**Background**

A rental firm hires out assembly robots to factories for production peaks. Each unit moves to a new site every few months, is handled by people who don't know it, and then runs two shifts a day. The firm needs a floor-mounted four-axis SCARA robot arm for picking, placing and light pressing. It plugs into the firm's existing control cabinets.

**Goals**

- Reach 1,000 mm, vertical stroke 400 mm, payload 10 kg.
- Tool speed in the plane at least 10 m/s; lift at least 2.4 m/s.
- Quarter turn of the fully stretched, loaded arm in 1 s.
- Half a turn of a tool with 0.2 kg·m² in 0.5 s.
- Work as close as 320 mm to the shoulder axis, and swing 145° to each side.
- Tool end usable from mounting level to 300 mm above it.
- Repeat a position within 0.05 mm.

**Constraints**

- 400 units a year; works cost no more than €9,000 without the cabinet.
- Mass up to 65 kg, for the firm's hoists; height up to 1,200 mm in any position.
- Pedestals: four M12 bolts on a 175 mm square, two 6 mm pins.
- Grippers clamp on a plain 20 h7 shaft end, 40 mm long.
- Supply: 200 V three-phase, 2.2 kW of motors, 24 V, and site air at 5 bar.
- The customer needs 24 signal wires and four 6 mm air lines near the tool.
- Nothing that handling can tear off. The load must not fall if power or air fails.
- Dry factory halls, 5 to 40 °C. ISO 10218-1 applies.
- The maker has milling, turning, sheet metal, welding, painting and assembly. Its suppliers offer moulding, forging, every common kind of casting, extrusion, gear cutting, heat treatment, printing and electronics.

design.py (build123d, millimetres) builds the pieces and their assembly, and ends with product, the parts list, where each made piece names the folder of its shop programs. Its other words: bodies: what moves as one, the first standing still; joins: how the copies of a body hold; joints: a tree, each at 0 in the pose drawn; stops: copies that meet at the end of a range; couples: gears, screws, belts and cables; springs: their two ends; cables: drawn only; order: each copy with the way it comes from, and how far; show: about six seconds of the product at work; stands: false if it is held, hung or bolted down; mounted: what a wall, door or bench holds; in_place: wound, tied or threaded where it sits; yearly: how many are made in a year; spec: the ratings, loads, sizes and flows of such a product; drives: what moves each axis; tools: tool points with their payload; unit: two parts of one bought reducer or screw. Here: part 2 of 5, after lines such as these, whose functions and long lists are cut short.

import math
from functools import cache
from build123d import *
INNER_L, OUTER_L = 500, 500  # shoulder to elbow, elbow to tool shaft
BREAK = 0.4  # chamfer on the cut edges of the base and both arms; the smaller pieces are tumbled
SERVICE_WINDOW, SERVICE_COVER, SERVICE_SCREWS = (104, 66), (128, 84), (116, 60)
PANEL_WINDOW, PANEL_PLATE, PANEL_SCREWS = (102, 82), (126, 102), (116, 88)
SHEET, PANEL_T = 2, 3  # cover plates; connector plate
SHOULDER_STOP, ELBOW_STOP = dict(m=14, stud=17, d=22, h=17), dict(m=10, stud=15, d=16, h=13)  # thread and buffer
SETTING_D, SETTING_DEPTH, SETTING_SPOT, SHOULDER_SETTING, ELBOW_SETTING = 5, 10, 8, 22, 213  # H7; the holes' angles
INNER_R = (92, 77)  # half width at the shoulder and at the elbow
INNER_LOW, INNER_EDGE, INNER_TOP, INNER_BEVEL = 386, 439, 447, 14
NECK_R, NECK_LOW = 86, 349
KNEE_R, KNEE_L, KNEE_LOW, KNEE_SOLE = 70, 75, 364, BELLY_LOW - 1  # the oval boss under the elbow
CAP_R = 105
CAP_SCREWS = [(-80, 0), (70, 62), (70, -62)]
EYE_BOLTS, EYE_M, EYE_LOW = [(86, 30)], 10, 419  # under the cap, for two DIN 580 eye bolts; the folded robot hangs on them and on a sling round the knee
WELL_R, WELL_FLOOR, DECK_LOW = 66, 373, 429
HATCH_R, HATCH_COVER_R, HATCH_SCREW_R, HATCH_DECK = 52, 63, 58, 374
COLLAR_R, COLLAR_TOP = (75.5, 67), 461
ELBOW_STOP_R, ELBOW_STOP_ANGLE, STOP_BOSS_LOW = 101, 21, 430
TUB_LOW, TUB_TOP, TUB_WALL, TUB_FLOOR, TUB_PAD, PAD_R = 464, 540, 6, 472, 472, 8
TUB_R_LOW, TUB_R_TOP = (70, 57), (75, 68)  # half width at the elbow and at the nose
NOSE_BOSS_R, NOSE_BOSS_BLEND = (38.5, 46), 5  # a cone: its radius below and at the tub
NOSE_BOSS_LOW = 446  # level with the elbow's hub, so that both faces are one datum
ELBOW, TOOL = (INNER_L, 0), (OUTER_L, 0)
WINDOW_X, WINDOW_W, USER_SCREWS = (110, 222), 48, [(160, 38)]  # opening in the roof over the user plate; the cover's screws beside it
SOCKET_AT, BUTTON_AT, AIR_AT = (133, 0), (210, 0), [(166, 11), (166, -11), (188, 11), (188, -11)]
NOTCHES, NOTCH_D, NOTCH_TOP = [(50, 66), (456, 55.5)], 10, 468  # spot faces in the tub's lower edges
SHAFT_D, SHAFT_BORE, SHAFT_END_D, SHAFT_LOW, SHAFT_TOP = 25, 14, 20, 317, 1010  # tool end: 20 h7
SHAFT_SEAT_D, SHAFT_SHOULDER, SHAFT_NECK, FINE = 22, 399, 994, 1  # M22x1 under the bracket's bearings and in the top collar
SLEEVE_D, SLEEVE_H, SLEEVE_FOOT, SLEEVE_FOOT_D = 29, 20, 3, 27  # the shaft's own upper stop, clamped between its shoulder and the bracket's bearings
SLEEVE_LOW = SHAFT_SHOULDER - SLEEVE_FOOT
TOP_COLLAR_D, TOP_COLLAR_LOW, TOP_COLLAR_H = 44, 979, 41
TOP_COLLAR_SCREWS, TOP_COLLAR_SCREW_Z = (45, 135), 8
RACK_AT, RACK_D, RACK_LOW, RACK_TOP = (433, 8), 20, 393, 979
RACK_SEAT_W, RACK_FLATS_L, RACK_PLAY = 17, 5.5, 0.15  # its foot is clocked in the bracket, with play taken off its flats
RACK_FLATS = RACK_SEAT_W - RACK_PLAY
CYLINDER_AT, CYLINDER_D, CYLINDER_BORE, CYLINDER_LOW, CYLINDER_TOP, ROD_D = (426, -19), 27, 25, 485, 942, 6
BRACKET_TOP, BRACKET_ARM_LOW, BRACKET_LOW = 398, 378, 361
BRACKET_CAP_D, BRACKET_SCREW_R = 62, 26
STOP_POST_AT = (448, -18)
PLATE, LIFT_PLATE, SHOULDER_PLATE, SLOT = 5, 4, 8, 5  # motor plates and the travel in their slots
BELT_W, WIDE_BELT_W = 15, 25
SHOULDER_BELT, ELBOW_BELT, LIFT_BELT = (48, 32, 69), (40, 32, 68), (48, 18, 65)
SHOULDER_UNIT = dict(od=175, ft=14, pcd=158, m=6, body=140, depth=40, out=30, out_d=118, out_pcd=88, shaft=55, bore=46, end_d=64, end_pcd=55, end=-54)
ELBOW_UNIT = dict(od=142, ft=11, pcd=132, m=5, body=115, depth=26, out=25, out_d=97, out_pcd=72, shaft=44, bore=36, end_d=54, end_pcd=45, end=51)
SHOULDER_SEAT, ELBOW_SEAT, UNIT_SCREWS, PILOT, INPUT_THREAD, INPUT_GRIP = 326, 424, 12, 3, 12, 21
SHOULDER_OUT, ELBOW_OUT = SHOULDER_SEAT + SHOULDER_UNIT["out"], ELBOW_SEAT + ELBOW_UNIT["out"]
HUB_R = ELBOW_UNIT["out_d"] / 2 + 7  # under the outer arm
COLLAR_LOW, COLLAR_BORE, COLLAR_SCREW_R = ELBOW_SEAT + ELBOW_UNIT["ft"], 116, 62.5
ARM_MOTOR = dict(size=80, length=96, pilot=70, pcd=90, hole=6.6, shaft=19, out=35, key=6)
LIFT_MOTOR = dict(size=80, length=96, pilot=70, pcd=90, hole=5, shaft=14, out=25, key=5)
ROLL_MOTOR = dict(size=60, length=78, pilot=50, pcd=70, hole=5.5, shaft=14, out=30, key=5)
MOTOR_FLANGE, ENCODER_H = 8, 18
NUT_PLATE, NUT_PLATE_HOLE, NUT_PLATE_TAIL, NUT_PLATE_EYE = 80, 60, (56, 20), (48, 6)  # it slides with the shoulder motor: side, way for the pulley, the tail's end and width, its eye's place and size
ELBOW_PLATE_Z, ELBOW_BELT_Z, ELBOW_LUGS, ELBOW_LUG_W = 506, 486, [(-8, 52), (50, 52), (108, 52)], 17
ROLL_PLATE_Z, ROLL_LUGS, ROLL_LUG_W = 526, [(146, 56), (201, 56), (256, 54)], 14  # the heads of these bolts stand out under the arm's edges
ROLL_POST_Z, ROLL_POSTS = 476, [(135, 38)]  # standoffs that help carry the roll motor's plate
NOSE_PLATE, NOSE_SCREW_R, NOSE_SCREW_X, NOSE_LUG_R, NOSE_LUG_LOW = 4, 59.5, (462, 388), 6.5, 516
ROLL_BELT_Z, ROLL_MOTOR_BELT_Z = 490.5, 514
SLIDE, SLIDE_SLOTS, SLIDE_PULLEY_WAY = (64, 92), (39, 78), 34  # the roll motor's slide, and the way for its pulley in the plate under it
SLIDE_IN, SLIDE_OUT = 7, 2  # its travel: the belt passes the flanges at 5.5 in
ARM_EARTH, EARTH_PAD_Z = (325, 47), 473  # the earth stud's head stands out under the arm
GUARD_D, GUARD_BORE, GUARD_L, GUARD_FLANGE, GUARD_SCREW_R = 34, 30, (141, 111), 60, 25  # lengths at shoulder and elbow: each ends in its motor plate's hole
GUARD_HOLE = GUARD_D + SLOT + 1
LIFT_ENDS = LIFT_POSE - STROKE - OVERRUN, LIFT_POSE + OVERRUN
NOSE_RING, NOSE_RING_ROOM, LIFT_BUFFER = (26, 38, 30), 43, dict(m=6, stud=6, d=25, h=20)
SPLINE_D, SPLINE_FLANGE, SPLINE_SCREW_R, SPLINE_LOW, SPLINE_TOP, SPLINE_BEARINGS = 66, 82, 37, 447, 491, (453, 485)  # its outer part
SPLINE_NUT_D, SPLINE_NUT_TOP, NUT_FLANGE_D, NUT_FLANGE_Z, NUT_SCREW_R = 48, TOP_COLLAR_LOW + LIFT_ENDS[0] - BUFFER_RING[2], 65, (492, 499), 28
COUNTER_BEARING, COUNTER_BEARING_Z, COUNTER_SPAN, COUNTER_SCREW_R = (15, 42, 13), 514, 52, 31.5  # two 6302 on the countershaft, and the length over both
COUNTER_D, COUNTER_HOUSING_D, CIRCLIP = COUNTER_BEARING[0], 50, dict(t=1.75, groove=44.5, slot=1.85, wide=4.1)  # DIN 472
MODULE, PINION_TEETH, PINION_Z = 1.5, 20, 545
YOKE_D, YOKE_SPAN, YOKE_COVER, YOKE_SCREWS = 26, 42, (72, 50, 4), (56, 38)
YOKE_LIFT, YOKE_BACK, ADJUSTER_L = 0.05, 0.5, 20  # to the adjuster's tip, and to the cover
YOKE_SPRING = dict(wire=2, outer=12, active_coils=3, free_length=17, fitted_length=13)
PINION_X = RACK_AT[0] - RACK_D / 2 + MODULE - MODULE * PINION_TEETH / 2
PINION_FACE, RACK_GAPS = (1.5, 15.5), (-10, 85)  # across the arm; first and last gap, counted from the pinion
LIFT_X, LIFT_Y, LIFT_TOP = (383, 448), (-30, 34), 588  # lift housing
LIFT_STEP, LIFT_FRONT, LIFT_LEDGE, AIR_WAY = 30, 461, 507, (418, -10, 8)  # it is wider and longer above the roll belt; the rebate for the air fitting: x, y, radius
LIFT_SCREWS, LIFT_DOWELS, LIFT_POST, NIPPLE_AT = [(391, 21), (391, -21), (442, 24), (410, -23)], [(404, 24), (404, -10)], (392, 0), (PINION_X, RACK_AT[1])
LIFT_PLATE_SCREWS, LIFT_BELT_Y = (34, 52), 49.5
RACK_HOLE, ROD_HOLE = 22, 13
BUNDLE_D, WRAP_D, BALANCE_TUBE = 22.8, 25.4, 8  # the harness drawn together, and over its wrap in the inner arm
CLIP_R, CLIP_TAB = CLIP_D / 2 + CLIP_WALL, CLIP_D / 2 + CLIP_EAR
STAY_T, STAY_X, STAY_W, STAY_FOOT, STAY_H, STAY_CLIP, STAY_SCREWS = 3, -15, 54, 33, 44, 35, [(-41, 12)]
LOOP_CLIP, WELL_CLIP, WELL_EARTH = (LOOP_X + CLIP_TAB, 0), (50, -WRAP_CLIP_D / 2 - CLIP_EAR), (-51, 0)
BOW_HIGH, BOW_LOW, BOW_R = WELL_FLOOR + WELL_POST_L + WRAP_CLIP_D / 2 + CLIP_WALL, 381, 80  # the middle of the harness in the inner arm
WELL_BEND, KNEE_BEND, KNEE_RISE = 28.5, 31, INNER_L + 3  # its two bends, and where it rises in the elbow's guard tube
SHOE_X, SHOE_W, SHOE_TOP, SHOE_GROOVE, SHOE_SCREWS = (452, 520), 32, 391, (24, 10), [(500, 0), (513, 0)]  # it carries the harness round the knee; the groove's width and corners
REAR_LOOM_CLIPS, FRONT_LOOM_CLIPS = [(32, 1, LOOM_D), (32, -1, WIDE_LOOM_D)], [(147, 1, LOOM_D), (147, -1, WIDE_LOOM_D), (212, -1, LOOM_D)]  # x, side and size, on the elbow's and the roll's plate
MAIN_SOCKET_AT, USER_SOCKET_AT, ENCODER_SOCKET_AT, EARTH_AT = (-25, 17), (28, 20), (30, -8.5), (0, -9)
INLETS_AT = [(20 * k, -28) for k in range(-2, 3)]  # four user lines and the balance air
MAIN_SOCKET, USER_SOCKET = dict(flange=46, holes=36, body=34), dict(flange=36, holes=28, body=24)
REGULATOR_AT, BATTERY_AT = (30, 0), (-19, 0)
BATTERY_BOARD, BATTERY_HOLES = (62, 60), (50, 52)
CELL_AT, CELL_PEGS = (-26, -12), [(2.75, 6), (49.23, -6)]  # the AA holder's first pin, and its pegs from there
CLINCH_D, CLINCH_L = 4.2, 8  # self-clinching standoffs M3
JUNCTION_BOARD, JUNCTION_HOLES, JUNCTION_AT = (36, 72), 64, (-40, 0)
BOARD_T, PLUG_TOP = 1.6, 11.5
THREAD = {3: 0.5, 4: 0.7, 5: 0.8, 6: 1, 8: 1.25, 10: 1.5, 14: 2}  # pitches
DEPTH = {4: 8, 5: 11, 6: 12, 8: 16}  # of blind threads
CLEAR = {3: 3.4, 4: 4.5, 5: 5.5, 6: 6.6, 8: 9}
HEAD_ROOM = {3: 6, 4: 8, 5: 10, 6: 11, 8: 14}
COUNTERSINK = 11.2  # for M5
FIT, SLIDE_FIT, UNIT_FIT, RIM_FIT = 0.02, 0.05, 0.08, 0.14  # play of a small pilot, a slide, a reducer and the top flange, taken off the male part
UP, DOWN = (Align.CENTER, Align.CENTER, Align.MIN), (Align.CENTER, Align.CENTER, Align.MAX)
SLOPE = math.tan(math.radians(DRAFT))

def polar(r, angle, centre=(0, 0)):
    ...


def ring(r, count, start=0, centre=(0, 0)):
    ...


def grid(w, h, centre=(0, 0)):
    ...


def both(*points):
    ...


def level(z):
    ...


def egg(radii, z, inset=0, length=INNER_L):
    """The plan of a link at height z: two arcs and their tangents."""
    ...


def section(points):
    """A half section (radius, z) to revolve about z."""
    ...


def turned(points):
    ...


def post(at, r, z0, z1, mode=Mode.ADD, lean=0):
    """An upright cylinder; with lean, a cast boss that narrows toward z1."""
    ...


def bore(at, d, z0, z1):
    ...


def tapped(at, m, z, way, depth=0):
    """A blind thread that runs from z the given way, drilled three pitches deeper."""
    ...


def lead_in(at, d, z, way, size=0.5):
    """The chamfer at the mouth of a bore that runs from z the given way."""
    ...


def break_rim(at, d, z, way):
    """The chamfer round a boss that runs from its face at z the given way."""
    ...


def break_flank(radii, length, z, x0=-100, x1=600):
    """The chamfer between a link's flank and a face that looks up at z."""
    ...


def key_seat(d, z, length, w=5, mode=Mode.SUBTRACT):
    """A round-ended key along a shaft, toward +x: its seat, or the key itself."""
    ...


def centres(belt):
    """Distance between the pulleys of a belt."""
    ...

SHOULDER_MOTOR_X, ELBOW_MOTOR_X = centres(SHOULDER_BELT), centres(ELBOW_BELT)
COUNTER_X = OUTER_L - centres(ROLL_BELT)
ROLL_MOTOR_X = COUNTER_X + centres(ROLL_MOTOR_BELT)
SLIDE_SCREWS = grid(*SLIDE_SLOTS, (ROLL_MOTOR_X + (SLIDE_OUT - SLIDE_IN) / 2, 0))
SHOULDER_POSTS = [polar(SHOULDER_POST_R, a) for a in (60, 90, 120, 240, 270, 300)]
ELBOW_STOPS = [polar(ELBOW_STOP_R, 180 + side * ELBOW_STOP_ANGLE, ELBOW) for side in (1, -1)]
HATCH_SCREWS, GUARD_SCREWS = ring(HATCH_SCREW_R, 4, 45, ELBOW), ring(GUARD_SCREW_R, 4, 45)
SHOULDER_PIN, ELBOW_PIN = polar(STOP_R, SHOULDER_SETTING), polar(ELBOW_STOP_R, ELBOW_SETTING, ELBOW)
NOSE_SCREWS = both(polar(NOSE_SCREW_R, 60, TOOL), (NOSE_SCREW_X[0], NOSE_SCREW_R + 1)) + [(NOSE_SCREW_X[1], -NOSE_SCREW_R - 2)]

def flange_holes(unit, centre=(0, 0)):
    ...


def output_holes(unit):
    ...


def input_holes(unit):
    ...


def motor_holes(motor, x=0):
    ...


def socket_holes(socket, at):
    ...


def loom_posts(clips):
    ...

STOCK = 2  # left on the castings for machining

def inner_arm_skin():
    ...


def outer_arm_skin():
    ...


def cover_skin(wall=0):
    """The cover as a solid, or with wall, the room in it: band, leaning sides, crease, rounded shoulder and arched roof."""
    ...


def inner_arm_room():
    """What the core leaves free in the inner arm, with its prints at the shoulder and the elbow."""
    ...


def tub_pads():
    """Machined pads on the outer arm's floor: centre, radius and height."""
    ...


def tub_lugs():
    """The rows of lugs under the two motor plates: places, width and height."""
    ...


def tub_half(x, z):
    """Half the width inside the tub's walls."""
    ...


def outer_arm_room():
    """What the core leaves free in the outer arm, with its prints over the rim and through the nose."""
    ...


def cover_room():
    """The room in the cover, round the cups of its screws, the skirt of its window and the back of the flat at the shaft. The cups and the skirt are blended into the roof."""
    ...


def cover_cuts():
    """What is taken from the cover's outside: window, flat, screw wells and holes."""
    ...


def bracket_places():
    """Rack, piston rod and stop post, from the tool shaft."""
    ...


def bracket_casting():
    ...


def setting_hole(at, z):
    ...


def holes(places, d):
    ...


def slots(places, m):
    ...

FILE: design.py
@cache
def make_connector_plate():
    with BuildPart() as plate:
        with BuildSketch():
            RectangleRounded(*PANEL_PLATE, 4)
            holes(grid(*PANEL_SCREWS), CLEAR[4])
            for socket, at in ((MAIN_SOCKET, MAIN_SOCKET_AT), (USER_SOCKET, USER_SOCKET_AT)):
                holes([at], socket["body"] + 0.5)
                holes(socket_holes(socket, at), 3)
            holes([*INLETS_AT, ENCODER_SOCKET_AT], 14.2)
            holes([EARTH_AT], CLEAR[5])
        extrude(amount=PANEL_T)
    return plate.part


@cache
def make_service_cover():
    with BuildPart() as plate:
        with BuildSketch():
            RectangleRounded(*SERVICE_COVER, 6)
            holes(grid(*SERVICE_SCREWS), CLEAR[4])
            holes([REGULATOR_AT], 20.3)
            holes(grid(*BATTERY_HOLES, BATTERY_AT), CLINCH_D)
        extrude(amount=SHEET)
    return plate.part


@cache
def make_shoulder_motor_plate():
    """Leads the motor's heat into the top flange through six standoffs. The motor hangs in its slots, on four screws that go up through its flange into the nut plate."""
    with BuildPart() as plate:
        with BuildSketch() as plan:
            Circle(88)
            Rectangle(112, 200, mode=Mode.INTERSECT)
            with Locations((SHOULDER_MOTOR_X, 0)):
                Rectangle(86, 96)
            fillet(plan.vertices().filter_by(lambda v: abs(v.Y) > 1), 4)
            holes([(0, 0)], GUARD_D + 2)
            with Locations((SHOULDER_MOTOR_X, 0)):
                SlotCenterToCenter(SLOT, ARM_MOTOR["pilot"] + 0.4, mode=Mode.SUBTRACT)
            slots(motor_holes(ARM_MOTOR, SHOULDER_MOTOR_X), 6)
            holes(SHOULDER_POSTS, CLEAR[8])
            holes([LOOP_CLIP], 5)
        extrude(amount=SHOULDER_PLATE)
    return plate.part


@cache
def make_shoulder_nut_plate():
    """Lies on the motor plate. A spring balance in its eye pulls the belt tight through the service window, and the screws are tightened from below."""
    (end, wide), (eye, eye_d) = NUT_PLATE_TAIL, NUT_PLATE_EYE
    with BuildPart() as plate:
        with BuildSketch() as plan:
            Rectangle(NUT_PLATE, NUT_PLATE)
            Rectangle(end, wide, align=(Align.MIN, Align.CENTER))
            fillet(plan.vertices(), 5)
            holes([(0, 0)], NUT_PLATE_HOLE)
            holes(motor_holes(ARM_MOTOR), 6)
            holes([(eye, 0)], eye_d)
        extrude(amount=PLATE)
    return plate.part


@cache
def make_harness_stay():
    t, x = STAY_T, STAY_X
    with BuildPart() as stay:
        with BuildSketch(Plane.XZ) as side:
            Polygon((x - STAY_FOOT, 0), (x, 0), (x, STAY_H), (x - t, STAY_H), (x - t, t), (x - STAY_FOOT, t), align=None)
            fillet(side.vertices().filter_by(lambda v: abs(v.X - x) + abs(v.Y) < 0.1), 2 * t)
            fillet(side.vertices().filter_by(lambda v: abs(v.X - x + t) + abs(v.Y - t) < 0.1), t)
        extrude(amount=STAY_W / 2, both=True)
        for at in both(*STAY_SCREWS):
            bore(at, CLEAR[5], 0, t)
        with Locations(Plane.YZ):
            for side in (1, -1):
                bore((side * CLIP_TAB, STAY_CLIP), CLEAR[5], x, x - t)
    return stay.part


# ================================================================ made pieces: inner arm
# the shoulder's bores from below, as diameter and ceiling: round the reducer, its output's pilot, over its shaft
NECK_BORES = [(SHOULDER_UNIT["body"] + 4, SHOULDER_OUT - PILOT), (SHOULDER_UNIT["out_d"], SHOULDER_OUT), (SHOULDER_UNIT["shaft"] + 5, SHOULDER_OUT + 3)]
KNEE_BORES = [(ELBOW_UNIT["od"] + 1, ELBOW_SEAT), (ELBOW_UNIT["body"], ELBOW_SEAT - 20)]  # from above, as diameter and floor
CAP_SEAT_D, WELL_SEAT_D, GUARD_SEAT_D, KNEE_SEAT_D, STEP_Z, BUFFER_Z = 2 * CAP_R + 0.6, 2 * WELL_R - 2, GUARD_D + 0.2, 2 * KNEE_R - 4, COLLAR_LOW - 0.3, INNER_TOP - 1.5
NECK_FACE_D, STEP_D = 2 * (NECK_R - SLOPE * (INNER_LOW - NECK_LOW)), 2 * COLLAR_R[0] + 1
CAP_SEAT_END, STEP_START = 55, INNER_L - 24  # along the arm: how far the flanks' edges are broken at the cap's seat and at the collar's step


def flank(z):
    """The inner arm's half widths at a height."""
    return [r - SLOPE * (z - INNER_LOW) for r in INNER_R]


def elbow_step():
    """The arm's end is lowered for the elbow collar."""
    with BuildSketch(level(STEP_Z)) as step:
        with Locations(ELBOW):
            Circle(STEP_D / 2)
        with Locations((INNER_L + 30, 0)):
            Rectangle(120, 180)
        with Locations(ELBOW):
            Circle(INNER_R[1] + 22, mode=Mode.INTERSECT)
    return step.sketch


@cache
def make_inner_arm():
    with BuildPart() as arm:
        add(inner_arm_skin())
        add(inner_arm_room(), mode=Mode.SUBTRACT)
        # shoulder: the reducer's output below, the well and the cap's seat above
        bore((0, 0), 2 * NECK_R + 2, NECK_LOW, NECK_LOW - 9)
        break_rim((0, 0), NECK_FACE_D, NECK_LOW, 1)
        for d, z in NECK_BORES:
            bore((0, 0), d, NECK_LOW, z)
        lead_in((0, 0), NECK_BORES[1][0], NECK_BORES[0][1], 1)
        bore((0, 0), WELL_SEAT_D, WELL_FLOOR, WELL_FLOOR + 9)
        for m, places in ((GUARD_SEAT_D, [(0, 0)]), (CLEAR[6], output_holes(SHOULDER_UNIT)), (4, GUARD_SCREWS), (5, [WELL_CLIP, WELL_EARTH])):
            for at in places:
                bore(at, m, SHOULDER_OUT, WELL_FLOOR)
        bore((0, 0), CAP_SEAT_D, INNER_EDGE, INNER_TOP + 1)
        lead_in((0, 0), CAP_SEAT_D, INNER_TOP, -1, BREAK)
        break_flank(flank(INNER_EDGE), INNER_L, INNER_EDGE, x1=CAP_SEAT_END)
        for at in CAP_SCREWS:
            tapped(at, 4, INNER_EDGE, -1)
        for at in both(*EYE_BOLTS):
            bore(at, EYE_M, INNER_EDGE, EYE_LOW)
        # elbow: the reducer's seat above, the hatch below
        extrude(elbow_step(), amount=20, mode=Mode.SUBTRACT)
        lead_in(ELBOW, STEP_D, INNER_TOP, -1, BREAK)
        break_flank(flank(STEP_Z), INNER_L, STEP_Z, x0=STEP_START)
        for d, z in KNEE_BORES:
            bore(ELBOW, d, z, INNER_TOP)
        lead_in(ELBOW, KNEE_BORES[1][0], ELBOW_SEAT, -1)
        for at in flange_holes(ELBOW_UNIT, ELBOW):
            tapped(at, 5, ELBOW_SEAT, -1)
        for at in ELBOW_STOPS:
            bore(at, ELBOW_STOP["d"] + 2, INNER_TOP + 1, BUFFER_Z)
            lead_in(at, ELBOW_STOP["d"] + 2, INNER_TOP, -1, BREAK)
            bore(at, ELBOW_STOP["m"], INNER_TOP, STOP_BOSS_LOW)
        setting_hole(ELBOW_PIN, INNER_TOP)
        lead_in(ELBOW_PIN, SETTING_D, INNER_TOP, -1, BREAK)
        bore(ELBOW, KNEE_SEAT_D, KNEE_LOW, NECK_LOW - 9)
        lead_in(ELBOW, KNEE_SEAT_D, KNEE_SOLE, 1, BREAK)
        for at in HATCH_SCREWS:
            bore(at, 4, KNEE_LOW, HATCH_DECK)
    return arm.part


CAP_H, CAP_SEAT, CAP_LAND, CAP_SPOT = INNER_TOP - INNER_EDGE, 2, 0.5, 9
CAP_LEAN = SLOPE * (INNER_EDGE - INNER_LOW)


def cap_plan(inset=0, r=CAP_R):
    with BuildSketch() as plan:
        add(egg(INNER_R, 0, CAP_LEAN + inset))
        Circle(r, mode=Mode.INTERSECT)
    return plan.sketch


@cache
def make_shoulder_cap():
    with BuildPart() as cap:
        loft([egg(INNER_R, 0, CAP_LEAN), egg(INNER_R, CAP_LAND, CAP_LEAN), egg(INNER_R, CAP_H, CAP_LEAN + (CAP_H - CAP_LAND) * math.sqrt(3))], ruled=True)
        Cylinder(CAP_R, CAP_H, align=UP, mode=Mode.INTERSECT)
        for at in CAP_SCREWS:
            bore(at, CLEAR[4], 0, CAP_H)
            bore(at, CAP_SPOT, CAP_SEAT, CAP_H)
    return cap.part


def guard_profile(length):
    """Outside and inside."""
    return ([(GUARD_FLANGE / 2, 3), (GUARD_FLANGE / 2, 0), (GUARD_D / 2, 0), (GUARD_D / 2, 0.5 - length), (GUARD_D / 2 - 0.5, -length)],
            [(GUARD_BORE / 2, -length), (GUARD_BORE / 2, 0), (GUARD_BORE / 2 + 4.5, 3)])


def guard_tube(length):
    """Keeps the harness off a reducer's fast hollow shaft."""
    outside, inside = guard_profile(length)
    with BuildPart() as tube:
        turned(outside + inside)
        for at in GUARD_SCREWS:
            bore(at, CLEAR[4], 0, 3)
    return tube.part


def make_shoulder_guard_tube():
    return guard_tube(GUARD_L[0])


def make_elbow_guard_tube():
    return guard_tube(GUARD_L[1])


COLLAR_H, COLLAR_SEAT, COLLAR_POCKET = COLLAR_TOP - COLLAR_LOW, 19, 6
COLLAR_OUTSIDE = [(COLLAR_R[0], 0), (COLLAR_R[0], INNER_EDGE - COLLAR_LOW + 2), (COLLAR_R[1] + 2, COLLAR_H - 8), (COLLAR_R[1], COLLAR_H)]


@cache
def make_elbow_collar():
    with BuildPart() as collar:
        turned([(COLLAR_BORE / 2, 0), *COLLAR_OUTSIDE, (COLLAR_BORE / 2, COLLAR_H)])
        for at in flange_holes(ELBOW_UNIT):
            bore(at, HEAD_ROOM[5], 0, COLLAR_POCKET)
        for at in ring(COLLAR_SCREW_R, 4):
            bore(at, CLEAR[3], 0, COLLAR_H)
            bore(at, HEAD_ROOM[3], COLLAR_SEAT, COLLAR_H)
    return collar.part


@cache
def make_hatch_cover():
    with BuildPart() as plate:
        with BuildSketch():
            Circle(HATCH_COVER_R + 1)
            holes(ring(HATCH_SCREW_R, 4, 45) + [(x - INNER_L, y) for x, y in SHOE_SCREWS], CLEAR[4])
        extrude(amount=SHEET)
    return plate.part


SHOE_FLOOR, SHOE_BEND_X, SHOE_BEND_R, SHOE_ARC = BOW_LOW - BUNDLE_D / 2, KNEE_RISE - KNEE_BEND, KNEE_BEND + BUNDLE_D / 2, 70


@cache
def make_harness_shoe():
    """Stands on the hatch cover. The harness turns in its groove as the elbow moves, clear of the casting."""
    (x0, x1), (w, corner) = SHOE_X, SHOE_GROOVE
    with BuildPart() as shoe:
        with Locations((x0, 0, KNEE_LOW)):
            Box(x1 - x0, SHOE_W, SHOE_TOP - KNEE_LOW, align=(Align.MIN, Align.CENTER, Align.MIN))
        with BuildLine(Plane.XZ) as floor:
            Line((x0, SHOE_FLOOR), (SHOE_BEND_X, SHOE_FLOOR))
            JernArc((SHOE_BEND_X, SHOE_FLOOR), (1, 0), SHOE_BEND_R, SHOE_ARC)
        with BuildSketch(Plane.YZ.offset(x0)):
            with Locations((0, SHOE_FLOOR)):
                RectangleRounded(w, SHOE_TOP - SHOE_FLOOR + 1.5 * corner, corner, align=(Align.CENTER, Align.MIN))
        sweep(path=floor.wire(), mode=Mode.SUBTRACT)
        for at in SHOE_SCREWS:
            tapped(at, 4, KNEE_LOW, 1)
    return shoe.part


# ================================================================ made pieces: outer arm
HUB_SEAT, UNDER_SEAT, UNDER_SPOT, LEDGE_W = TUB_PAD - 5, TUB_LOW + 1.5, 12, 20  # under the screw heads in the hub and in the underside; spot faces; the cut over the lugs
HUB_LOW, HUB_BORE = ELBOW_OUT - PILOT, ELBOW_UNIT["end_d"] + 2
HUB_FACE_D = 2 * (HUB_R - SLOPE * (TUB_LOW - HUB_LOW))
NOSE_FACE_D = 2 * (NOSE_BOSS_R[0] + (NOSE_BOSS_R[1] - NOSE_BOSS_R[0]) * STOCK / (TUB_LOW - NOSE_BOSS_LOW + STOCK))
DOWEL_D, DOWEL_IN, DOWEL_SLOT = 5, (4, 8), 1.5  # the lift housing's dowels: depth in the arm and in the housing; one hole is a slot


def ledge_lanes(places, z):
    """The ends of the two cuts that level a row of lugs, each clear of its wall."""
    ends = [(x, min(tub_half(x, z) - LEDGE_W / 2 - 1, places[0][1] + 1)) for x in (places[0][0] - 10, places[-1][0] + 10)]
    return [[(x, side * y) for x, y in ends] for side in (1, -1)]


@cache
def make_outer_arm():
    with BuildPart() as arm:
        add(outer_arm_skin())
        add(outer_arm_room(), mode=Mode.SUBTRACT)
        with Locations((250, 0, TUB_TOP)):
            Box(800, 200, 9, align=UP, mode=Mode.SUBTRACT)
        break_flank(TUB_R_TOP, OUTER_L, TUB_TOP)
        for at, r, top in tub_pads():
            bore(at, 2 * r + 2, top, top + STOCK + 0.5)
        with Locations((sum(LIFT_X) / 2, 0, TUB_PAD)):
            Box(LIFT_X[1] - LIFT_X[0] + 6, 2 * LIFT_STEP + 6, STOCK + 1, align=UP, mode=Mode.SUBTRACT)
        for places, _, z in tub_lugs():
            with BuildSketch(level(z)):
                for start, end in ledge_lanes(places, z):
                    SlotCenterPoint((Vector(start) + Vector(end)) / 2, end, LEDGE_W)
            extrude(amount=STOCK + 1, mode=Mode.SUBTRACT)
        for at in both(*ELBOW_LUGS):
            tapped(at, 6, ELBOW_PLATE_Z, -1)
        for at in NOSE_SCREWS:
            tapped(at, 5, TUB_TOP, -1)
        # elbow hub
        bore((0, 0), 120, HUB_LOW, HUB_LOW - 9)
        break_rim((0, 0), HUB_FACE_D, HUB_LOW, 1)
        bore((0, 0), ELBOW_UNIT["out_d"], ELBOW_OUT, HUB_LOW)
        lead_in((0, 0), ELBOW_UNIT["out_d"], HUB_LOW, 1)
        bore((0, 0), HUB_BORE, ELBOW_OUT, TUB_PAD)
        for at in output_holes(ELBOW_UNIT):
            bore(at, CLEAR[5], ELBOW_OUT, TUB_PAD)
            bore(at, HEAD_ROOM[5], HUB_SEAT, TUB_PAD)
        # nose: seat of the ball spline
        bore(TOOL, 90, NOSE_BOSS_LOW, NOSE_BOSS_LOW - 9)
        bore(TOOL, SPLINE_D, NOSE_BOSS_LOW, TUB_PAD)
        lead_in(TOOL, SPLINE_D, TUB_PAD, -1)
        lead_in(TOOL, SPLINE_D, NOSE_BOSS_LOW, 1, BREAK)
        break_rim(TOOL, NOSE_FACE_D, NOSE_BOSS_LOW, 1)
        for at in ring(SPLINE_SCREW_R, 6, 30, TOOL):
            tapped(at, 4, TUB_PAD, -1)
        # floor
        for at, d in ((RACK_AT, RACK_HOLE), (CYLINDER_AT, ROD_HOLE)):
            bore(at, d, TUB_LOW - 1, TUB_PAD)
            lead_in(at, d, TUB_LOW, 1, BREAK)
        for m, places, top in ((6, both(*ROLL_POSTS) + LIFT_SCREWS, ROLL_POST_Z), (6, both(*ROLL_LUGS), ROLL_PLATE_Z), (5, [ARM_EARTH], EARTH_PAD_Z)):
            for at in places:
                bore(at, CLEAR[m], TUB_LOW, top)
                bore(at, UNDER_SPOT, TUB_LOW - 1, UNDER_SEAT)
                lead_in(at, UNDER_SPOT, TUB_LOW, 1, BREAK)
        for at in both(*NOTCHES):
            bore(at, NOTCH_D, TUB_LOW - 1, NOTCH_TOP)
            lead_in(at, NOTCH_D, TUB_LOW, 1, BREAK)
        bore(STOP_POST_AT, LIFT_BUFFER["d"] + 1, NOSE_BOSS_LOW, UNDER_SEAT)
        bore(STOP_POST_AT, LIFT_BUFFER["m"], UNDER_SEAT, TUB_PAD)
        pin, slot = LIFT_DOWELS
        bore(pin, DOWEL_D, TUB_PAD, TUB_PAD - DOWEL_IN[0] - 0.5)
        bore(pin, DOWEL_D - 0.2, TUB_PAD, TUB_PAD - DOWEL_IN[0] - 1.5)
        with BuildSketch(level(TUB_PAD)):
            with Locations(slot):
                SlotCenterToCenter(DOWEL_SLOT, DOWEL_D + FIT, rotation=90)
        extrude(amount=-DOWEL_IN[0] - 0.5, mode=Mode.SUBTRACT)
    return arm.part


@cache
def make_outer_cover():
    with BuildPart() as cover:
        add(cover_skin())
        add(cover_room(), mode=Mode.SUBTRACT)
        add(cover_cuts(), mode=Mode.SUBTRACT)
    return cover.part


@cache
def make_user_plate():
    """Carries the user's socket, the air outlets and the brake button, so that the cover lifts off without them."""
    (x0, x1), (rear, y), (front, _) = WINDOW_X, ROLL_POSTS[0], USER_SCREWS[0]
    with BuildPart() as plate:
        with BuildSketch() as plan:
            with Locations(((x0 + x1) / 2, 0)):
                Rectangle(x1 - x0 + 8, WINDOW_W + 10)
            with Locations(((rear + front) / 2, 0)):
                Rectangle(front - rear + 18, 2 * y + 17)
            fillet(plan.vertices(), 4)
            holes([SOCKET_AT], USER_SOCKET["body"] + 0.5)
            holes(socket_holes(USER_SOCKET, SOCKET_AT), 3)
            holes(AIR_AT, 14.2)
            holes([BUTTON_AT], 12.2)
            holes(both(ROLL_POSTS[0]), CLEAR[6])
            holes(both(*USER_SCREWS), 5)
        extrude(amount=PLATE)
    return plate.part


JUNCTION_POSTS = [(JUNCTION_AT[0], side * JUNCTION_HOLES / 2) for side in (1, -1)]


@cache
def make_elbow_motor_plate():
    x0, x1, y = ELBOW_LUGS[0][0] - 13, ELBOW_MOTOR_X + 43, ELBOW_LUGS[0][1] + 8.5
    with BuildPart() as plate:
        with BuildSketch() as plan:
            Polygon((-50, -37), (x0, -y + 2), (x0 + 13, -y), (x1, -y), (x1, y), (x0 + 13, y), (x0, y - 2), (-50, 37), align=None)
            fillet(plan.vertices(), 5)
            holes([(0, 0)], GUARD_HOLE)
            holes([(ELBOW_MOTOR_X, 0)], ARM_MOTOR["pilot"] + 0.3)
            holes(motor_holes(ARM_MOTOR, ELBOW_MOTOR_X), 6)
            holes(both(*STAY_SCREWS) + loom_posts(REAR_LOOM_CLIPS), 5)
            holes(JUNCTION_POSTS, 3)
            slots(both(*ELBOW_LUGS), 6)
        extrude(amount=PLATE)
    return plate.part


@cache
def make_roll_motor_plate():
    ends = [(x, tub_half(x, ROLL_PLATE_Z) - 1.5) for x in (ROLL_POSTS[0][0] - 10, ROLL_MOTOR_X + 34)]
    with BuildPart() as plate:
        with BuildSketch() as plan:
            Polygon(*[(x, -y) for x, y in ends], *ends[::-1], align=None)
            fillet(plan.vertices(), 4)
            holes([(COUNTER_X, 0)], COUNTER_HOUSING_D + 0.3)
            holes(ring(COUNTER_SCREW_R, 4, 45, (COUNTER_X, 0)) + SLIDE_SCREWS + loom_posts(FRONT_LOOM_CLIPS), 5)
            with Locations((ROLL_MOTOR_X + (SLIDE_OUT - SLIDE_IN) / 2, 0)):
                SlotCenterToCenter(SLIDE_IN + SLIDE_OUT, SLIDE_PULLEY_WAY, mode=Mode.SUBTRACT)
            slots(both(*ROLL_POSTS, *ROLL_LUGS), 6)
        extrude(amount=PLATE)
    return plate.part


@cache
def make_roll_motor_slide():
    """Carries the roll motor on the roll motor plate. It is set and locked from above, in the arm."""
    with BuildPart() as plate:
        with BuildSketch():
            RectangleRounded(*SLIDE, 4)
            holes([(0, 0)], ROLL_MOTOR["pilot"] + 0.3)
            holes(motor_holes(ROLL_MOTOR), 5)
            with Locations(grid(*SLIDE_SLOTS)):
                SlotCenterToCenter(SLIDE_IN + SLIDE_OUT, CLEAR[5], mode=Mode.SUBTRACT)
        extrude(amount=PLATE)
    return plate.part

@cache
def make_nose_plate():
    """Lies on the rim round the spline nut, with a leg beside the lift housing."""
    (near, far), x, (y0, y1) = NOSE_SCREW_X, LIFT_FRONT + YOKE_COVER[2] + 4, LIFT_Y
    with BuildPart() as plate:
        with BuildSketch() as plan:
            Polygon((far - 9, -80), (600, -80), (600, 80), (near - 9, 80), (near - 9, y1 + 3), (x, y1 + 3), (x, y0 - 5), (far - 9, y0 - 5), align=None)
            add(egg(TUB_R_TOP, 0, 1.5, OUTER_L), mode=Mode.INTERSECT)
            fillet(plan.vertices().filter_by(lambda v: v.X < x + 1), 3)
            holes([TOOL], SPLINE_NUT_D + 4)
            holes(NOSE_SCREWS, CLEAR[5])
        extrude(amount=NOSE_PLATE)
    return plate.part


# from the lower bearing's underside: the lip under it, the flange on the plate, and the top over the circlip's groove
COUNTER_LIP, COUNTER_FLANGE, COUNTER_TOP = -2, (ROLL_PLATE_Z + PLATE - COUNTER_BEARING_Z, 7), COUNTER_SPAN + 6
COUNTER_SPIGOT = [(COUNTER_HOUSING_D / 2 - 0.5, COUNTER_LIP), (COUNTER_HOUSING_D / 2, COUNTER_LIP + 0.5), (COUNTER_HOUSING_D / 2, COUNTER_FLANGE[0]), (COUNTER_SCREW_R + 5.5, COUNTER_FLANGE[0])]
COUNTER_BARREL = [(COUNTER_SCREW_R + 5.5, sum(COUNTER_FLANGE)), (COUNTER_HOUSING_D / 2, sum(COUNTER_FLANGE)), (COUNTER_HOUSING_D / 2, COUNTER_TOP - 1), (COUNTER_HOUSING_D / 2 - 1, COUNTER_TOP)]
COUNTER_INSIDE = [(COUNTER_BEARING[1] / 2 + 0.5, COUNTER_TOP), (COUNTER_BEARING[1] / 2, COUNTER_TOP - 0.5), (COUNTER_BEARING[1] / 2, 0), (18.5, 0), (18.5, COUNTER_LIP)]


@cache
def make_countershaft_housing():
    """Reaches down into the counter pulley, so that the lower bearing stands close to both belts."""
    with BuildPart() as housing:
        turned(COUNTER_SPIGOT + COUNTER_BARREL + COUNTER_INSIDE)
        bore((0, 0), CIRCLIP["groove"], COUNTER_SPAN, COUNTER_SPAN + CIRCLIP["slot"])
        for at in ring(COUNTER_SCREW_R, 4, 45):
            bore(at, CLEAR[5], COUNTER_FLANGE[0], sum(COUNTER_FLANGE))
    return housing.part


COUNTER_LOW = ROLL_BELT_Z - WIDE_BELT_W / 2 - 2.5  # the shaft's head, on which its pulleys and bearings are clamped
COUNTER_L = COUNTER_BEARING_Z + COUNTER_SPAN - COUNTER_LOW - 0.5
COUNTER_KEY = (20, 36)  # middle, length
COUNTER_PROFILE = [(9.5, -2), (9.5, 0), (COUNTER_D / 2, 0), (COUNTER_D / 2, COUNTER_L - 0.8), (COUNTER_D / 2 - 0.8, COUNTER_L)]


@cache
def make_countershaft():
    with BuildPart() as shaft:
        turned([(0, -2), *COUNTER_PROFILE, (0, COUNTER_L)])
        key_seat(COUNTER_D, *COUNTER_KEY)
        tapped((0, 0), 6, COUNTER_L, -1)
    return shaft.part


PINION = Plane((PINION_X, 0, PINION_Z), x_dir=(-1, 0, 0), z_dir=(0, 1, 0))  # z along the pinion, x toward the lift motor
PINION_BORES = [(40, LIFT_Y[1] - 12), (35, 1), (19, -5)]  # diameter and floor: main bearing, pinion, pilot bearing
NOSE_THREAD, CYLINDER_SEAT_D, LIFT_THREAD = (16, 1.5), CYLINDER_D + 1, 11  # of the cylinder: size and pitch; depth of the foot's threads
RACK_BACK = Plane((*RACK_AT, PINION_Z), x_dir=(0, 0, 1), z_dir=(1, 0, 0))  # z away from the pinion, x up the rack
YOKES, YOKE_FACE = [(side * YOKE_SPAN / 2, 0) for side in (-1, 1)], LIFT_FRONT - RACK_AT[0]
YOKE_SEAT, YOKE_BORE = YOKE_FACE - YOKE_SPRING["fitted_length"], YOKE_SPRING["outer"] + 0.5  # of the spring


def air_way():
    """The rebate at the housing's corner in which the cylinder's fitting and its tube stand, seen from behind."""
    _, y, r = AIR_WAY
    with BuildSketch(Plane.YZ.offset(LIFT_X[0])) as rebate:
        with Locations((y, CYLINDER_LOW)):
            RectangleRounded(30, LIFT_TOP - CYLINDER_LOW + 20, r, align=(Align.MAX, Align.MIN))
    return rebate.sketch


@cache
def make_lift_housing():
    (x0, x1), (y0, y1) = LIFT_X, LIFT_Y
    with BuildPart() as housing:
        for x, y, low, high in ((x1, LIFT_STEP, TUB_PAD, LIFT_LEDGE), (LIFT_FRONT, y1, LIFT_LEDGE, LIFT_TOP)):
            with Locations((x0, y0, low)):
                Box(x - x0, y - y0, high - low, align=Align.MIN)
        bore(RACK_AT, RACK_HOLE, TUB_PAD, LIFT_TOP)
        lead_in(RACK_AT, RACK_HOLE, LIFT_TOP, -1)
        bore(CYLINDER_AT, CYLINDER_SEAT_D, CYLINDER_LOW, LIFT_TOP)
        bore(CYLINDER_AT, NOSE_THREAD[0], CYLINDER_LOW, TUB_PAD)
        extrude(air_way(), amount=AIR_WAY[0] - x0, mode=Mode.SUBTRACT)
        for at in LIFT_SCREWS:
            tapped(at, 6, TUB_PAD, 1, LIFT_THREAD)
        for at in LIFT_DOWELS:
            bore(at, DOWEL_D, TUB_PAD, TUB_PAD + DOWEL_IN[1])
            bore(at, DOWEL_D - 0.2, TUB_PAD, TUB_PAD + DOWEL_IN[1] + 1)
        tapped(LIFT_POST, 5, LIFT_TOP, -1)
        bore(NIPPLE_AT, 6, LIFT_TOP, LIFT_TOP - DEPTH[4])
        bore(NIPPLE_AT, 6 - THREAD[6], LIFT_TOP, PINION_Z)
        with Locations(RACK_BACK):
            for at in YOKES:
                bore(at, YOKE_D, YOKE_FACE, 0)
                lead_in(at, YOKE_D, YOKE_FACE, -1)
            for at in grid(*YOKE_SCREWS):
                tapped(at, 5, YOKE_FACE, -1)
        with Locations(PINION):
            for d, floor in PINION_BORES:
                bore((0, 0), d, y1, floor)
            lead_in((0, 0), PINION_BORES[0][0], y1, -1)
            for at in grid(*LIFT_PLATE_SCREWS):
                tapped(at, 5, y1, -1)
    return housing.part


YOKE_R = (YOKE_D - SLIDE_FIT) / 2
YOKE_PROFILE = [(YOKE_R - 0.5, 1.5), (YOKE_R, 2), (YOKE_R, YOKE_FACE - YOKE_BACK - 0.5), (YOKE_R - 0.5, YOKE_FACE - YOKE_BACK)]


@cache
def make_rack_yoke():
    """The rack's axis is x."""
    with BuildPart() as yoke:
        turned([(0, YOKE_PROFILE[0][1]), *YOKE_PROFILE, (0, YOKE_PROFILE[-1][1])])
        Cylinder(RACK_D / 2, 2 * YOKE_D, rotation=(0, 90, 0), mode=Mode.SUBTRACT)
        bore((0, 0), YOKE_BORE, YOKE_SEAT, YOKE_FACE)
    return yoke.part


@cache
def make_yoke_spring():
    with BuildPart() as spring:
        post((0, 0), YOKE_SPRING["outer"] / 2, 0, YOKE_SPRING["fitted_length"])
        bore((0, 0), YOKE_SPRING["outer"] - 2 * YOKE_SPRING["wire"], 0, YOKE_SPRING["fitted_length"])
    return spring.part


@cache
def make_yoke_cover():
    with BuildPart() as plate:
        with BuildSketch():
            RectangleRounded(*YOKE_COVER[:2], 5)
            holes(grid(*YOKE_SCREWS), CLEAR[5])
            holes(YOKES, 5)
        extrude(amount=YOKE_COVER[2])
    return plate.part


PINION_END, PINION_KEY, PINION_D = 49.5, (42, 14), 17
PINION_TIP = MODULE * (PINION_TEETH + 2) / 2
PINION_PROFILE = [(4.5, -4.5), (5.005, -4), (5.005, 0.5), (6.3, 0.5), (6.3, PINION_FACE[0]), (PINION_TIP, PINION_FACE[0]), (PINION_TIP, PINION_FACE[1]), (11, PINION_FACE[1]),
                  (11, PINION_BORES[0][1]), (PINION_D / 2, PINION_BORES[0][1]), (PINION_D / 2, PINION_END - 0.8), (PINION_D / 2 - 0.8, PINION_END)]


@cache
def make_pinion_shaft():
    r, angle = MODULE * PINION_TEETH / 2, math.radians(20)
    base, root, involute = r * math.cos(angle), r - 1.25 * MODULE, lambda a: math.tan(a) - a
    half = lambda at: math.degrees(math.pi * MODULE / (4 * r) - involute(angle) + involute(math.acos(min(base / at, 1))))  # of a gap
    flank = [base + (PINION_TIP + 0.3 - base) * k / 5 for k in range(6)]
    with BuildSketch() as gap:
        with BuildLine():
            for side in (1, -1):
                Spline([polar(at, side * half(at)) for at in flank])
                Line(polar(root, side * half(base) * 0.85), polar(base, side * half(base)))
            Line(polar(root, half(base) * 0.85), polar(root, -half(base) * 0.85))
            Line(polar(flank[-1], half(flank[-1])), polar(flank[-1], -half(flank[-1])))
        make_face()
    with BuildPart() as shaft:
        turned([(0, PINION_PROFILE[0][1]), *PINION_PROFILE, (0, PINION_END)])
        with BuildSketch(level(PINION_FACE[0])):
            with PolarLocations(0, PINION_TEETH, start_angle=180 / PINION_TEETH):
                add(gap.sketch)
        extrude(amount=PINION_FACE[1] - PINION_FACE[0], mode=Mode.SUBTRACT)
        key_seat(PINION_D, *PINION_KEY)
        tapped((0, 0), 6, PINION_END, -1)
    return shaft.part


@cache
def make_lift_motor_plate():
    """Carries the lift motor and shuts the pinion's main bearing in."""
    x = centres(LIFT_BELT)
    with BuildPart() as plate:
        with BuildSketch():
            with Locations(((x + 40 - 28) / 2, 0)):
                RectangleRounded(x + 40 + 28, 80, 5)
            holes([(0, 0)], 34)
            with Locations((x, 0)):
                SlotCenterToCenter(SLOT - 2, LIFT_MOTOR["pilot"] + 0.3, mode=Mode.SUBTRACT)
            with Locations(motor_holes(LIFT_MOTOR, x)):
                SlotCenterToCenter(SLOT - 2, CLEAR[5], mode=Mode.SUBTRACT)
        extrude(amount=LIFT_PLATE)
        with Locations([(*at, LIFT_PLATE) for at in grid(*LIFT_PLATE_SCREWS)]):
            CounterSinkHole(CLEAR[5] / 2, COUNTERSINK / 2, counter_sink_angle=90)
    return plate.part


# ================================================================ made pieces: what the lift carries
RACK_L, RACK_R = RACK_TOP - RACK_LOW, RACK_D / 2 - 0.03  # as ground, before 0.01 of hard chrome
RACK_PROFILE = [(RACK_R - 0.5, 0), (RACK_R, 0.5), (RACK_R, RACK_L - 0.8), (RACK_R - 0.8, RACK_L)]
RACK_GAP_Z = [PINION_Z - RACK_LOW + k * math.pi * MODULE for k in range(RACK_GAPS[0], RACK_GAPS[1] + 1)]


@cache
def make_rack():
    line, slope = MODULE - RACK_D / 2, math.tan(math.radians(20))
    half = lambda x: math.pi * MODULE / 4 + (line - x) * slope
    tip, root = line - MODULE - 0.2, line + 1.25 * MODULE
    with BuildPart() as rack:
        turned([(0, 0), *RACK_PROFILE, (0, RACK_L)])
        with BuildSketch(Plane.XZ):
            with Locations([(0, z) for z in RACK_GAP_Z]):
                Polygon((tip, -half(tip)), (root, -half(root)), (root, half(root)), (tip, half(tip)), align=None)
        extrude(amount=RACK_D, both=True, mode=Mode.SUBTRACT)
        with Locations([(0, side * (RACK_FLATS + RACK_D) / 2) for side in (1, -1)]):
            Box(RACK_D, RACK_D, RACK_FLATS_L, align=UP, mode=Mode.SUBTRACT)
        tapped((0, 0), 8, 0, 1)
    return rack.part


BRACKET_BEARING, BRACKET_FLOOR, BRACKET_SEAT = (SHAFT_SEAT_D, 39, 9), SLEEVE_LOW - 18, BRACKET_ARM_LOW + 9
BRACKET_BORE, BRACKET_SPOT, STOP_POST_D, STOP_POST_IN = 35, 16, 6, 10


def rack_seat():
    """Fits the rack's flats, and lets its foot find its place against the pinion before the screw is tightened."""
    with BuildSketch(level(BRACKET_TOP)) as seat:
        with Locations(bracket_places()[0]):
            RectangleRounded(RACK_D + 1.5, RACK_SEAT_W, 4)
    return seat.sketch


@cache
def make_lift_bracket():
    rack, rod, stop = bracket_places()
    with BuildPart() as bracket:
        add(bracket_casting())
        with Locations((0, 0, BRACKET_TOP)):
            Box(200, 100, 9, align=UP, mode=Mode.SUBTRACT)
        bore((0, 0), BRACKET_BEARING[1], BRACKET_TOP, BRACKET_FLOOR)
        lead_in((0, 0), BRACKET_BEARING[1], BRACKET_TOP, -1)
        bore((0, 0), BRACKET_BORE, BRACKET_TOP, BRACKET_LOW)
        for at in ring(BRACKET_SCREW_R, 4, 45):
            tapped(at, 4, BRACKET_TOP, -1)
        extrude(rack_seat(), amount=RACK_LOW - BRACKET_TOP, mode=Mode.SUBTRACT)
        for at, m in ((rack, 8), (rod, 6)):
            bore(at, CLEAR[m], BRACKET_TOP, BRACKET_ARM_LOW)
            bore(at, BRACKET_SPOT, BRACKET_ARM_LOW - 1, BRACKET_SEAT)
        bore(stop, STOP_POST_D, BRACKET_TOP, BRACKET_TOP - STOP_POST_IN)
        bore(stop, STOP_POST_D - 0.2, BRACKET_TOP, BRACKET_TOP - STOP_POST_IN - 1)
    return bracket.part


BEARING_CAP_Z, BEARING_CAP_H = BRACKET_TOP + 0.3, 4  # it seats on the bearings, clear of the bracket
CAP_SPIGOT = BEARING_CAP_Z - SLEEVE_LOW
BEARING_CAP_OUTSIDE = [(19, -CAP_SPIGOT), (19.45, 0.5 - CAP_SPIGOT), (19.45, 0), (BRACKET_CAP_D / 2, 0), (BRACKET_CAP_D / 2, BEARING_CAP_H - 1), (BRACKET_CAP_D / 2 - 1, BEARING_CAP_H)]
BEARING_CAP_INSIDE = [(SLEEVE_D / 2 + 0.5, BEARING_CAP_H), (SLEEVE_D / 2 + 0.5, 0), (17, 0), (17, -CAP_SPIGOT)]


@cache
def make_bearing_cap():
    with BuildPart() as cap:
        turned(BEARING_CAP_OUTSIDE + BEARING_CAP_INSIDE)
        for at in ring(BRACKET_SCREW_R, 4, 45):
            bore(at, CLEAR[4], 0, BEARING_CAP_H)
    return cap.part


SLEEVE_BORE_R, SLEEVE_SEAT_R = (SHAFT_D + SLIDE_FIT) / 2, (SHAFT_SEAT_D + SLIDE_FIT) / 2
SLEEVE_OUTSIDE = [(SLEEVE_FOOT_D / 2, 0), (SLEEVE_FOOT_D / 2, 1), (SLEEVE_D / 2, 2), (SLEEVE_D / 2, SLEEVE_H - 0.3), (SLEEVE_D / 2 - 0.3, SLEEVE_H)]
SLEEVE_INSIDE = [(SLEEVE_BORE_R + 0.3, SLEEVE_H), (SLEEVE_BORE_R, SLEEVE_H - 0.3), (SLEEVE_BORE_R, SLEEVE_FOOT), (SLEEVE_SEAT_R, SLEEVE_FOOT), (SLEEVE_SEAT_R, 0)]


@cache
def make_stop_sleeve():
    """Its blow goes through the bearings' inner rings into the lock nut, past the balls, the bracket and the rack."""
    with BuildPart() as sleeve:
        turned(SLEEVE_OUTSIDE + SLEEVE_INSIDE)
    return sleeve.part


STOP_POST_H = UNDER_SEAT - LIFT_BUFFER["h"] - LIFT_ENDS[1] - BRACKET_TOP
STOP_POST_PROFILE = [(2.5, 1 - STOP_POST_IN), (STOP_POST_D / 2 - 0.015, 2 - STOP_POST_IN), (STOP_POST_D / 2 - 0.015, 0), (7, 0), (7, 2), (4.5, 4.5), (3.5, STOP_POST_H - 0.5), (3, STOP_POST_H)]


@cache
def make_stop_post():
    with BuildPart() as pin:
        turned([(0, 1 - STOP_POST_IN), *STOP_POST_PROFILE, (0, STOP_POST_H)])
    return pin.part


TOP_COLLAR_OUTSIDE = [(TOP_COLLAR_D / 2 - 1.5, 0), (TOP_COLLAR_D / 2, 1.5), (TOP_COLLAR_D / 2, TOP_COLLAR_H - 4), (TOP_COLLAR_D / 2 - 4, TOP_COLLAR_H)]
TOP_COLLAR_THREAD = SHAFT_NECK - TOP_COLLAR_LOW, SHAFT_TOP - TOP_COLLAR_LOW + 2 * FINE  # the collar is screwed down on the shaft's shoulder
TOP_COLLAR_DRILL = SHAFT_SEAT_D - FINE, TOP_COLLAR_THREAD[1] + 3 * FINE
TOP_COLLAR_INSIDE = [(SHAFT_BORE / 2, TOP_COLLAR_H), (SHAFT_BORE / 2, TOP_COLLAR_THREAD[0]), (SHAFT_D / 2, TOP_COLLAR_THREAD[0]), (SHAFT_D / 2, 0.5), (SHAFT_D / 2 + 0.5, 0)]
TOP_COLLAR_GROOVES, GROOVE_W, GROOVE_R = (15, 31), 1.5, TOP_COLLAR_D / 2 - 0.8


@cache
def make_top_collar():
    r = TOP_COLLAR_D / 2
    with BuildPart() as collar:
        turned(TOP_COLLAR_OUTSIDE + TOP_COLLAR_INSIDE)
        bore((0, 0), TOP_COLLAR_DRILL[0], 0, TOP_COLLAR_DRILL[1])
        bore((0, 0), SHAFT_SEAT_D, *TOP_COLLAR_THREAD)
        for z in TOP_COLLAR_GROOVES:
            revolve(section([(GROOVE_R, z), (r + 1, z), (r + 1, z + GROOVE_W), (GROOVE_R, z + GROOVE_W)]), axis=Axis.Z, mode=Mode.SUBTRACT)
        for a in TOP_COLLAR_SCREWS:
            with Locations(Rot(0, 0, a) * Pos(0, 0, TOP_COLLAR_SCREW_Z) * Rot(0, 90, 0)):
                bore((0, 0), 5, 0, r + 1)
    return collar.part


@cache
def make_battery_board():
    with BuildPart() as board:
        with BuildSketch():
            RectangleRounded(*BATTERY_BOARD, 2)
            holes(grid(*BATTERY_HOLES), 3.2)
            holes([(CELL_AT[0] + x, CELL_AT[1] + y) for x, y in CELL_PEGS], 2.64)
        extrude(amount=BOARD_T)
    return board.part


@cache
def make_junction_board():
    with BuildPart() as board:
        with BuildSketch():
            RectangleRounded(*JUNCTION_BOARD, 5)
            holes([(0, y) for _, y in JUNCTION_POSTS], 3.2)
        extrude(amount=BOARD_T)
    return board.part


# ================================================================ bought pieces
def hexagon(across, z0, z1, mode=Mode.ADD):
    with BuildSketch(level(z0)) as outline:
        RegularPolygon(across / 2, 6, major_radius=False, rotation=30)
    extrude(outline.sketch, amount=z1 - z0, mode=mode)


def shank(m, length):
    return [(0, -length), (m / 2 - min(0.12 * m, 0.6), -length), (m / 2, min(0.12 * m, 0.6) - length)]


@cache
def make_cap_screw(m, length):
    head, key = {3: (5.5, 2.5), 4: (7, 3), 5: (8.5, 4), 6: (10, 5), 8: (13, 6)}[m]
    with BuildPart() as screw:
        turned([*shank(m, length), (m / 2, 0), (head / 2, 0), (head / 2, 0.9 * m), (0.45 * head, m), (0, m)])
        hexagon(key, 0.45 * m, m, Mode.SUBTRACT)
    return screw.part


@cache
def make_button_screw(m, length):
    head, key = {3: (5.7, 2), 4: (7.6, 2.5), 5: (9.5, 3), 6: (10.5, 4)}[m]
    h = 0.55 * m
    with BuildPart() as screw:
        turned([*shank(m, length), (m / 2, 0), (head / 2, 0), (head / 2, 0.15 * h), (0.45 * head, 0.4 * h), (0.36 * head, 0.74 * h), (0.24 * head, h), (0, h)])
        hexagon(key, 0.4 * h, h, Mode.SUBTRACT)
    return screw.part


@cache
def make_hex_screw(m, length):
    across, h = {5: (8, 3.5)}[m]
    with BuildPart() as screw:
        turned([*shank(m, length), (m / 2, 0), (0, 0)])
        hexagon(across, 0, h)
    return screw.part


@cache
def make_countersunk_screw(m, length):
    with BuildPart() as screw:
        turned([*shank(m, length), (m / 2, -0.62 * m), (1.12 * m, 0), (0, 0)])
        hexagon(0.6 * m, -0.44 * m, 0, Mode.SUBTRACT)
    return screw.part


@cache
def make_set_screw(m, length):
    with BuildPart() as screw:
        turned([*shank(m, length), (m / 2, 0), (0, 0)])
        hexagon(m / 2, -0.39 * length, 0, Mode.SUBTRACT)
    return screw.part


@cache
def make_nut(m, across, h):
    with BuildPart() as nut:
        hexagon(across, 0, h)
        bore((0, 0), m, 0, h)
    return nut.part


@cache
def make_nylon_nut(m, across, h, over):
    with BuildPart() as nut:
        hexagon(across, 0, h)
        post((0, 0), 0.45 * across, h, over)
        bore((0, 0), m, 0, over)
    return nut.part


@cache
def make_ring(inside, outside, h):
    """Washers, spacers, bushes and buffers."""
    with BuildPart() as part:
        post((0, 0), outside / 2, 0, h)
        bore((0, 0), inside, 0, h)
    return part.part


def make_inner_ring(d, outside, w):
    return make_ring(d, d + 0.32 * (outside - d), w)


def make_outer_ring(d, outside, w):
    return make_ring(d + 0.32 * (outside - d) + 0.5, outside, w)


@cache
def make_dowel(d, length):
    with BuildPart() as pin:
        turned([(0, 0), (d / 2 - 0.5, 0), (d / 2, 0.5), (d / 2, length - 0.5), (d / 2 - 0.5, length), (0, length)])
    return pin.part


@cache
def make_key(d, z, length):
    with BuildPart() as key:
        key_seat(d, z, length, mode=Mode.ADD)
    return key.part


@cache
def make_standoff(m, length, stud):
    """Hexagon standoff on z = 0, with a stud below, or without one, tapped at both ends."""
    with BuildPart() as standoff:
        hexagon({3: 5.5, 5: 8, 6: 10, 8: 13}[m], 0, length)
        bore((0, 0), m, length, length - 2 * m)
        if stud:
            post((0, 0), m / 2, 0, -stud)
        else:
            bore((0, 0), m, 0, 2 * m)
    return standoff.part


def make_stop_buffer(stop, key=0):
    """Urethane on a steel stud."""
    m, r, h = stop["m"], stop["d"] / 2, stop["h"]
    with BuildPart() as buffer:
        turned([*shank(m, stop["stud"]), (m / 2, 0), (r, 0), (r, h - 2), (r - 2, h), (0, h)])
        if key:
            hexagon(key, h - key, h, Mode.SUBTRACT)
    return buffer.part


def make_circlip():
    with BuildPart() as clip:
        add(make_ring(CIRCLIP["groove"] - 2 * CIRCLIP["wide"], CIRCLIP["groove"], CIRCLIP["t"]))
        Box(7, CIRCLIP["groove"], CIRCLIP["t"], align=(Align.CENTER, Align.MAX, Align.MIN), mode=Mode.SUBTRACT)
    return clip.part


def make_grease_nipple():
    with BuildPart() as nipple:
        turned([(0, -5.5), (3, -5.5), (3, 3), (2.4, 4), (2.4, 6), (3.25, 7.5), (3.25, 8.5), (2, 10.5), (0, 10.5)])
        hexagon(7, 0, 3)
    return nipple.part


def make_reducer_housing(unit):
    """Circular spline and outer ring of the crossed roller bearing; the flange seats on z = 0."""
    top, low, from_above, pilot = unit["out"] - 5, -unit["depth"], unit["end"] > 0, (unit["body"] - UNIT_FIT) / 2
    with BuildPart() as case:
        turned([(0, low), (pilot - 0.8, low), (pilot, low + 0.8), (pilot, 0), (unit["od"] / 2, 0), (unit["od"] / 2, unit["ft"]), (unit["body"] / 2, unit["ft"]), (unit["body"] / 2, top), (0, top)])
        for at in flange_holes(unit):
            bore(at, CLEAR[unit["m"]], 0, unit["ft"])
        bore((0, 0), unit["out_d"] + 0.8, 2, top)
        bore((0, 0), unit["out_d"] + 8, top - 4, top)
        bore((0, 0), unit["shaft"] + 0.8, low + 9 * from_above, top)
        bore((0, 0), unit["body"] - 22, -4, low + 10)  # grease room round the wave generator
        if from_above:
            bore((0, 0), GUARD_D + 0.2, low, top)
            for at in GUARD_SCREWS:
                bore(at, 4, low, low + 7)
            for at in ring(COLLAR_SCREW_R, 4):
                bore(at, 3, 0, unit["ft"])
    return case.part


def make_reducer_output(unit):
    with BuildPart() as disc:
        r = unit["out_d"] / 2 - FIT / 2
        turned([(unit["shaft"] / 2 + 0.4, 2.3), (r, 2.3), (r, unit["out"] - 0.5), (r - 0.5, unit["out"]), (unit["shaft"] / 2 + 0.4, unit["out"])])
        for at in output_holes(unit):
            bore(at, unit["m"], unit["out"], unit["out"] - 2 * unit["m"])
    return disc.part


def make_reducer_input(unit):
    """Hollow shaft with the wave generator; the pulley goes on its thicker end."""
    end, low = unit["end"], -unit["depth"]
    neck, other = (unit["out"] + 0.4, low + 9.4) if end > 0 else (low - 0.4, unit["out"] + 1)
    with BuildPart() as shaft:
        post((0, 0), unit["shaft"] / 2, other, end)
        post((0, 0), unit["end_d"] / 2 - FIT / 2, neck, end)
        post((0, 0), unit["body"] / 2 - 12, -5, low + 11)
        bore((0, 0), unit["bore"], other, end)
        for at in input_holes(unit):
            bore(at, 4, end, end - math.copysign(INPUT_THREAD, end))
    return shaft.part


def make_reducer_seal(unit):
    with BuildPart() as seal:
        r, top = unit["out_d"] / 2, unit["out"] - 5
        turned([(r + 4, top - 4), (r + 4, top), (r + 1, top), (r + 0.03, top - 2.5), (r + 0.03, top - 3), (r + 2, top - 1.5), (r + 3, top - 1.5), (r + 3, top - 4)])
    return seal.part


def make_motor_case(motor):
    """Stator and flange: the face on z = 0, the shaft toward +z, the power plug toward +x."""
    size, back = motor["size"], ENCODER_H - motor["length"]
    with BuildPart() as case:
        with BuildSketch():
            RectangleRounded(size, size, 4)
        extrude(amount=back)
        with BuildSketch(level(-MOTOR_FLANGE)):
            with Locations(grid(size, size)):
                RectangleRounded(*[size - motor["pcd"] * math.sqrt(0.5) + 12] * 2, 5)
        extrude(amount=back, mode=Mode.SUBTRACT)
        post((0, 0), motor["pilot"] / 2, 0, 3)
        for at in motor_holes(motor):
            bore(at, motor["hole"], 0, -MOTOR_FLANGE)
        bore((0, 0), motor["shaft"] + 0.4, 3, back)
        bore((0, 0), 0.55 * size + 1, -12, back + 10)
        with Locations((size / 2 + 6.5, 0, back + 9)):
            Box(13, 20, 14)
    return case.part
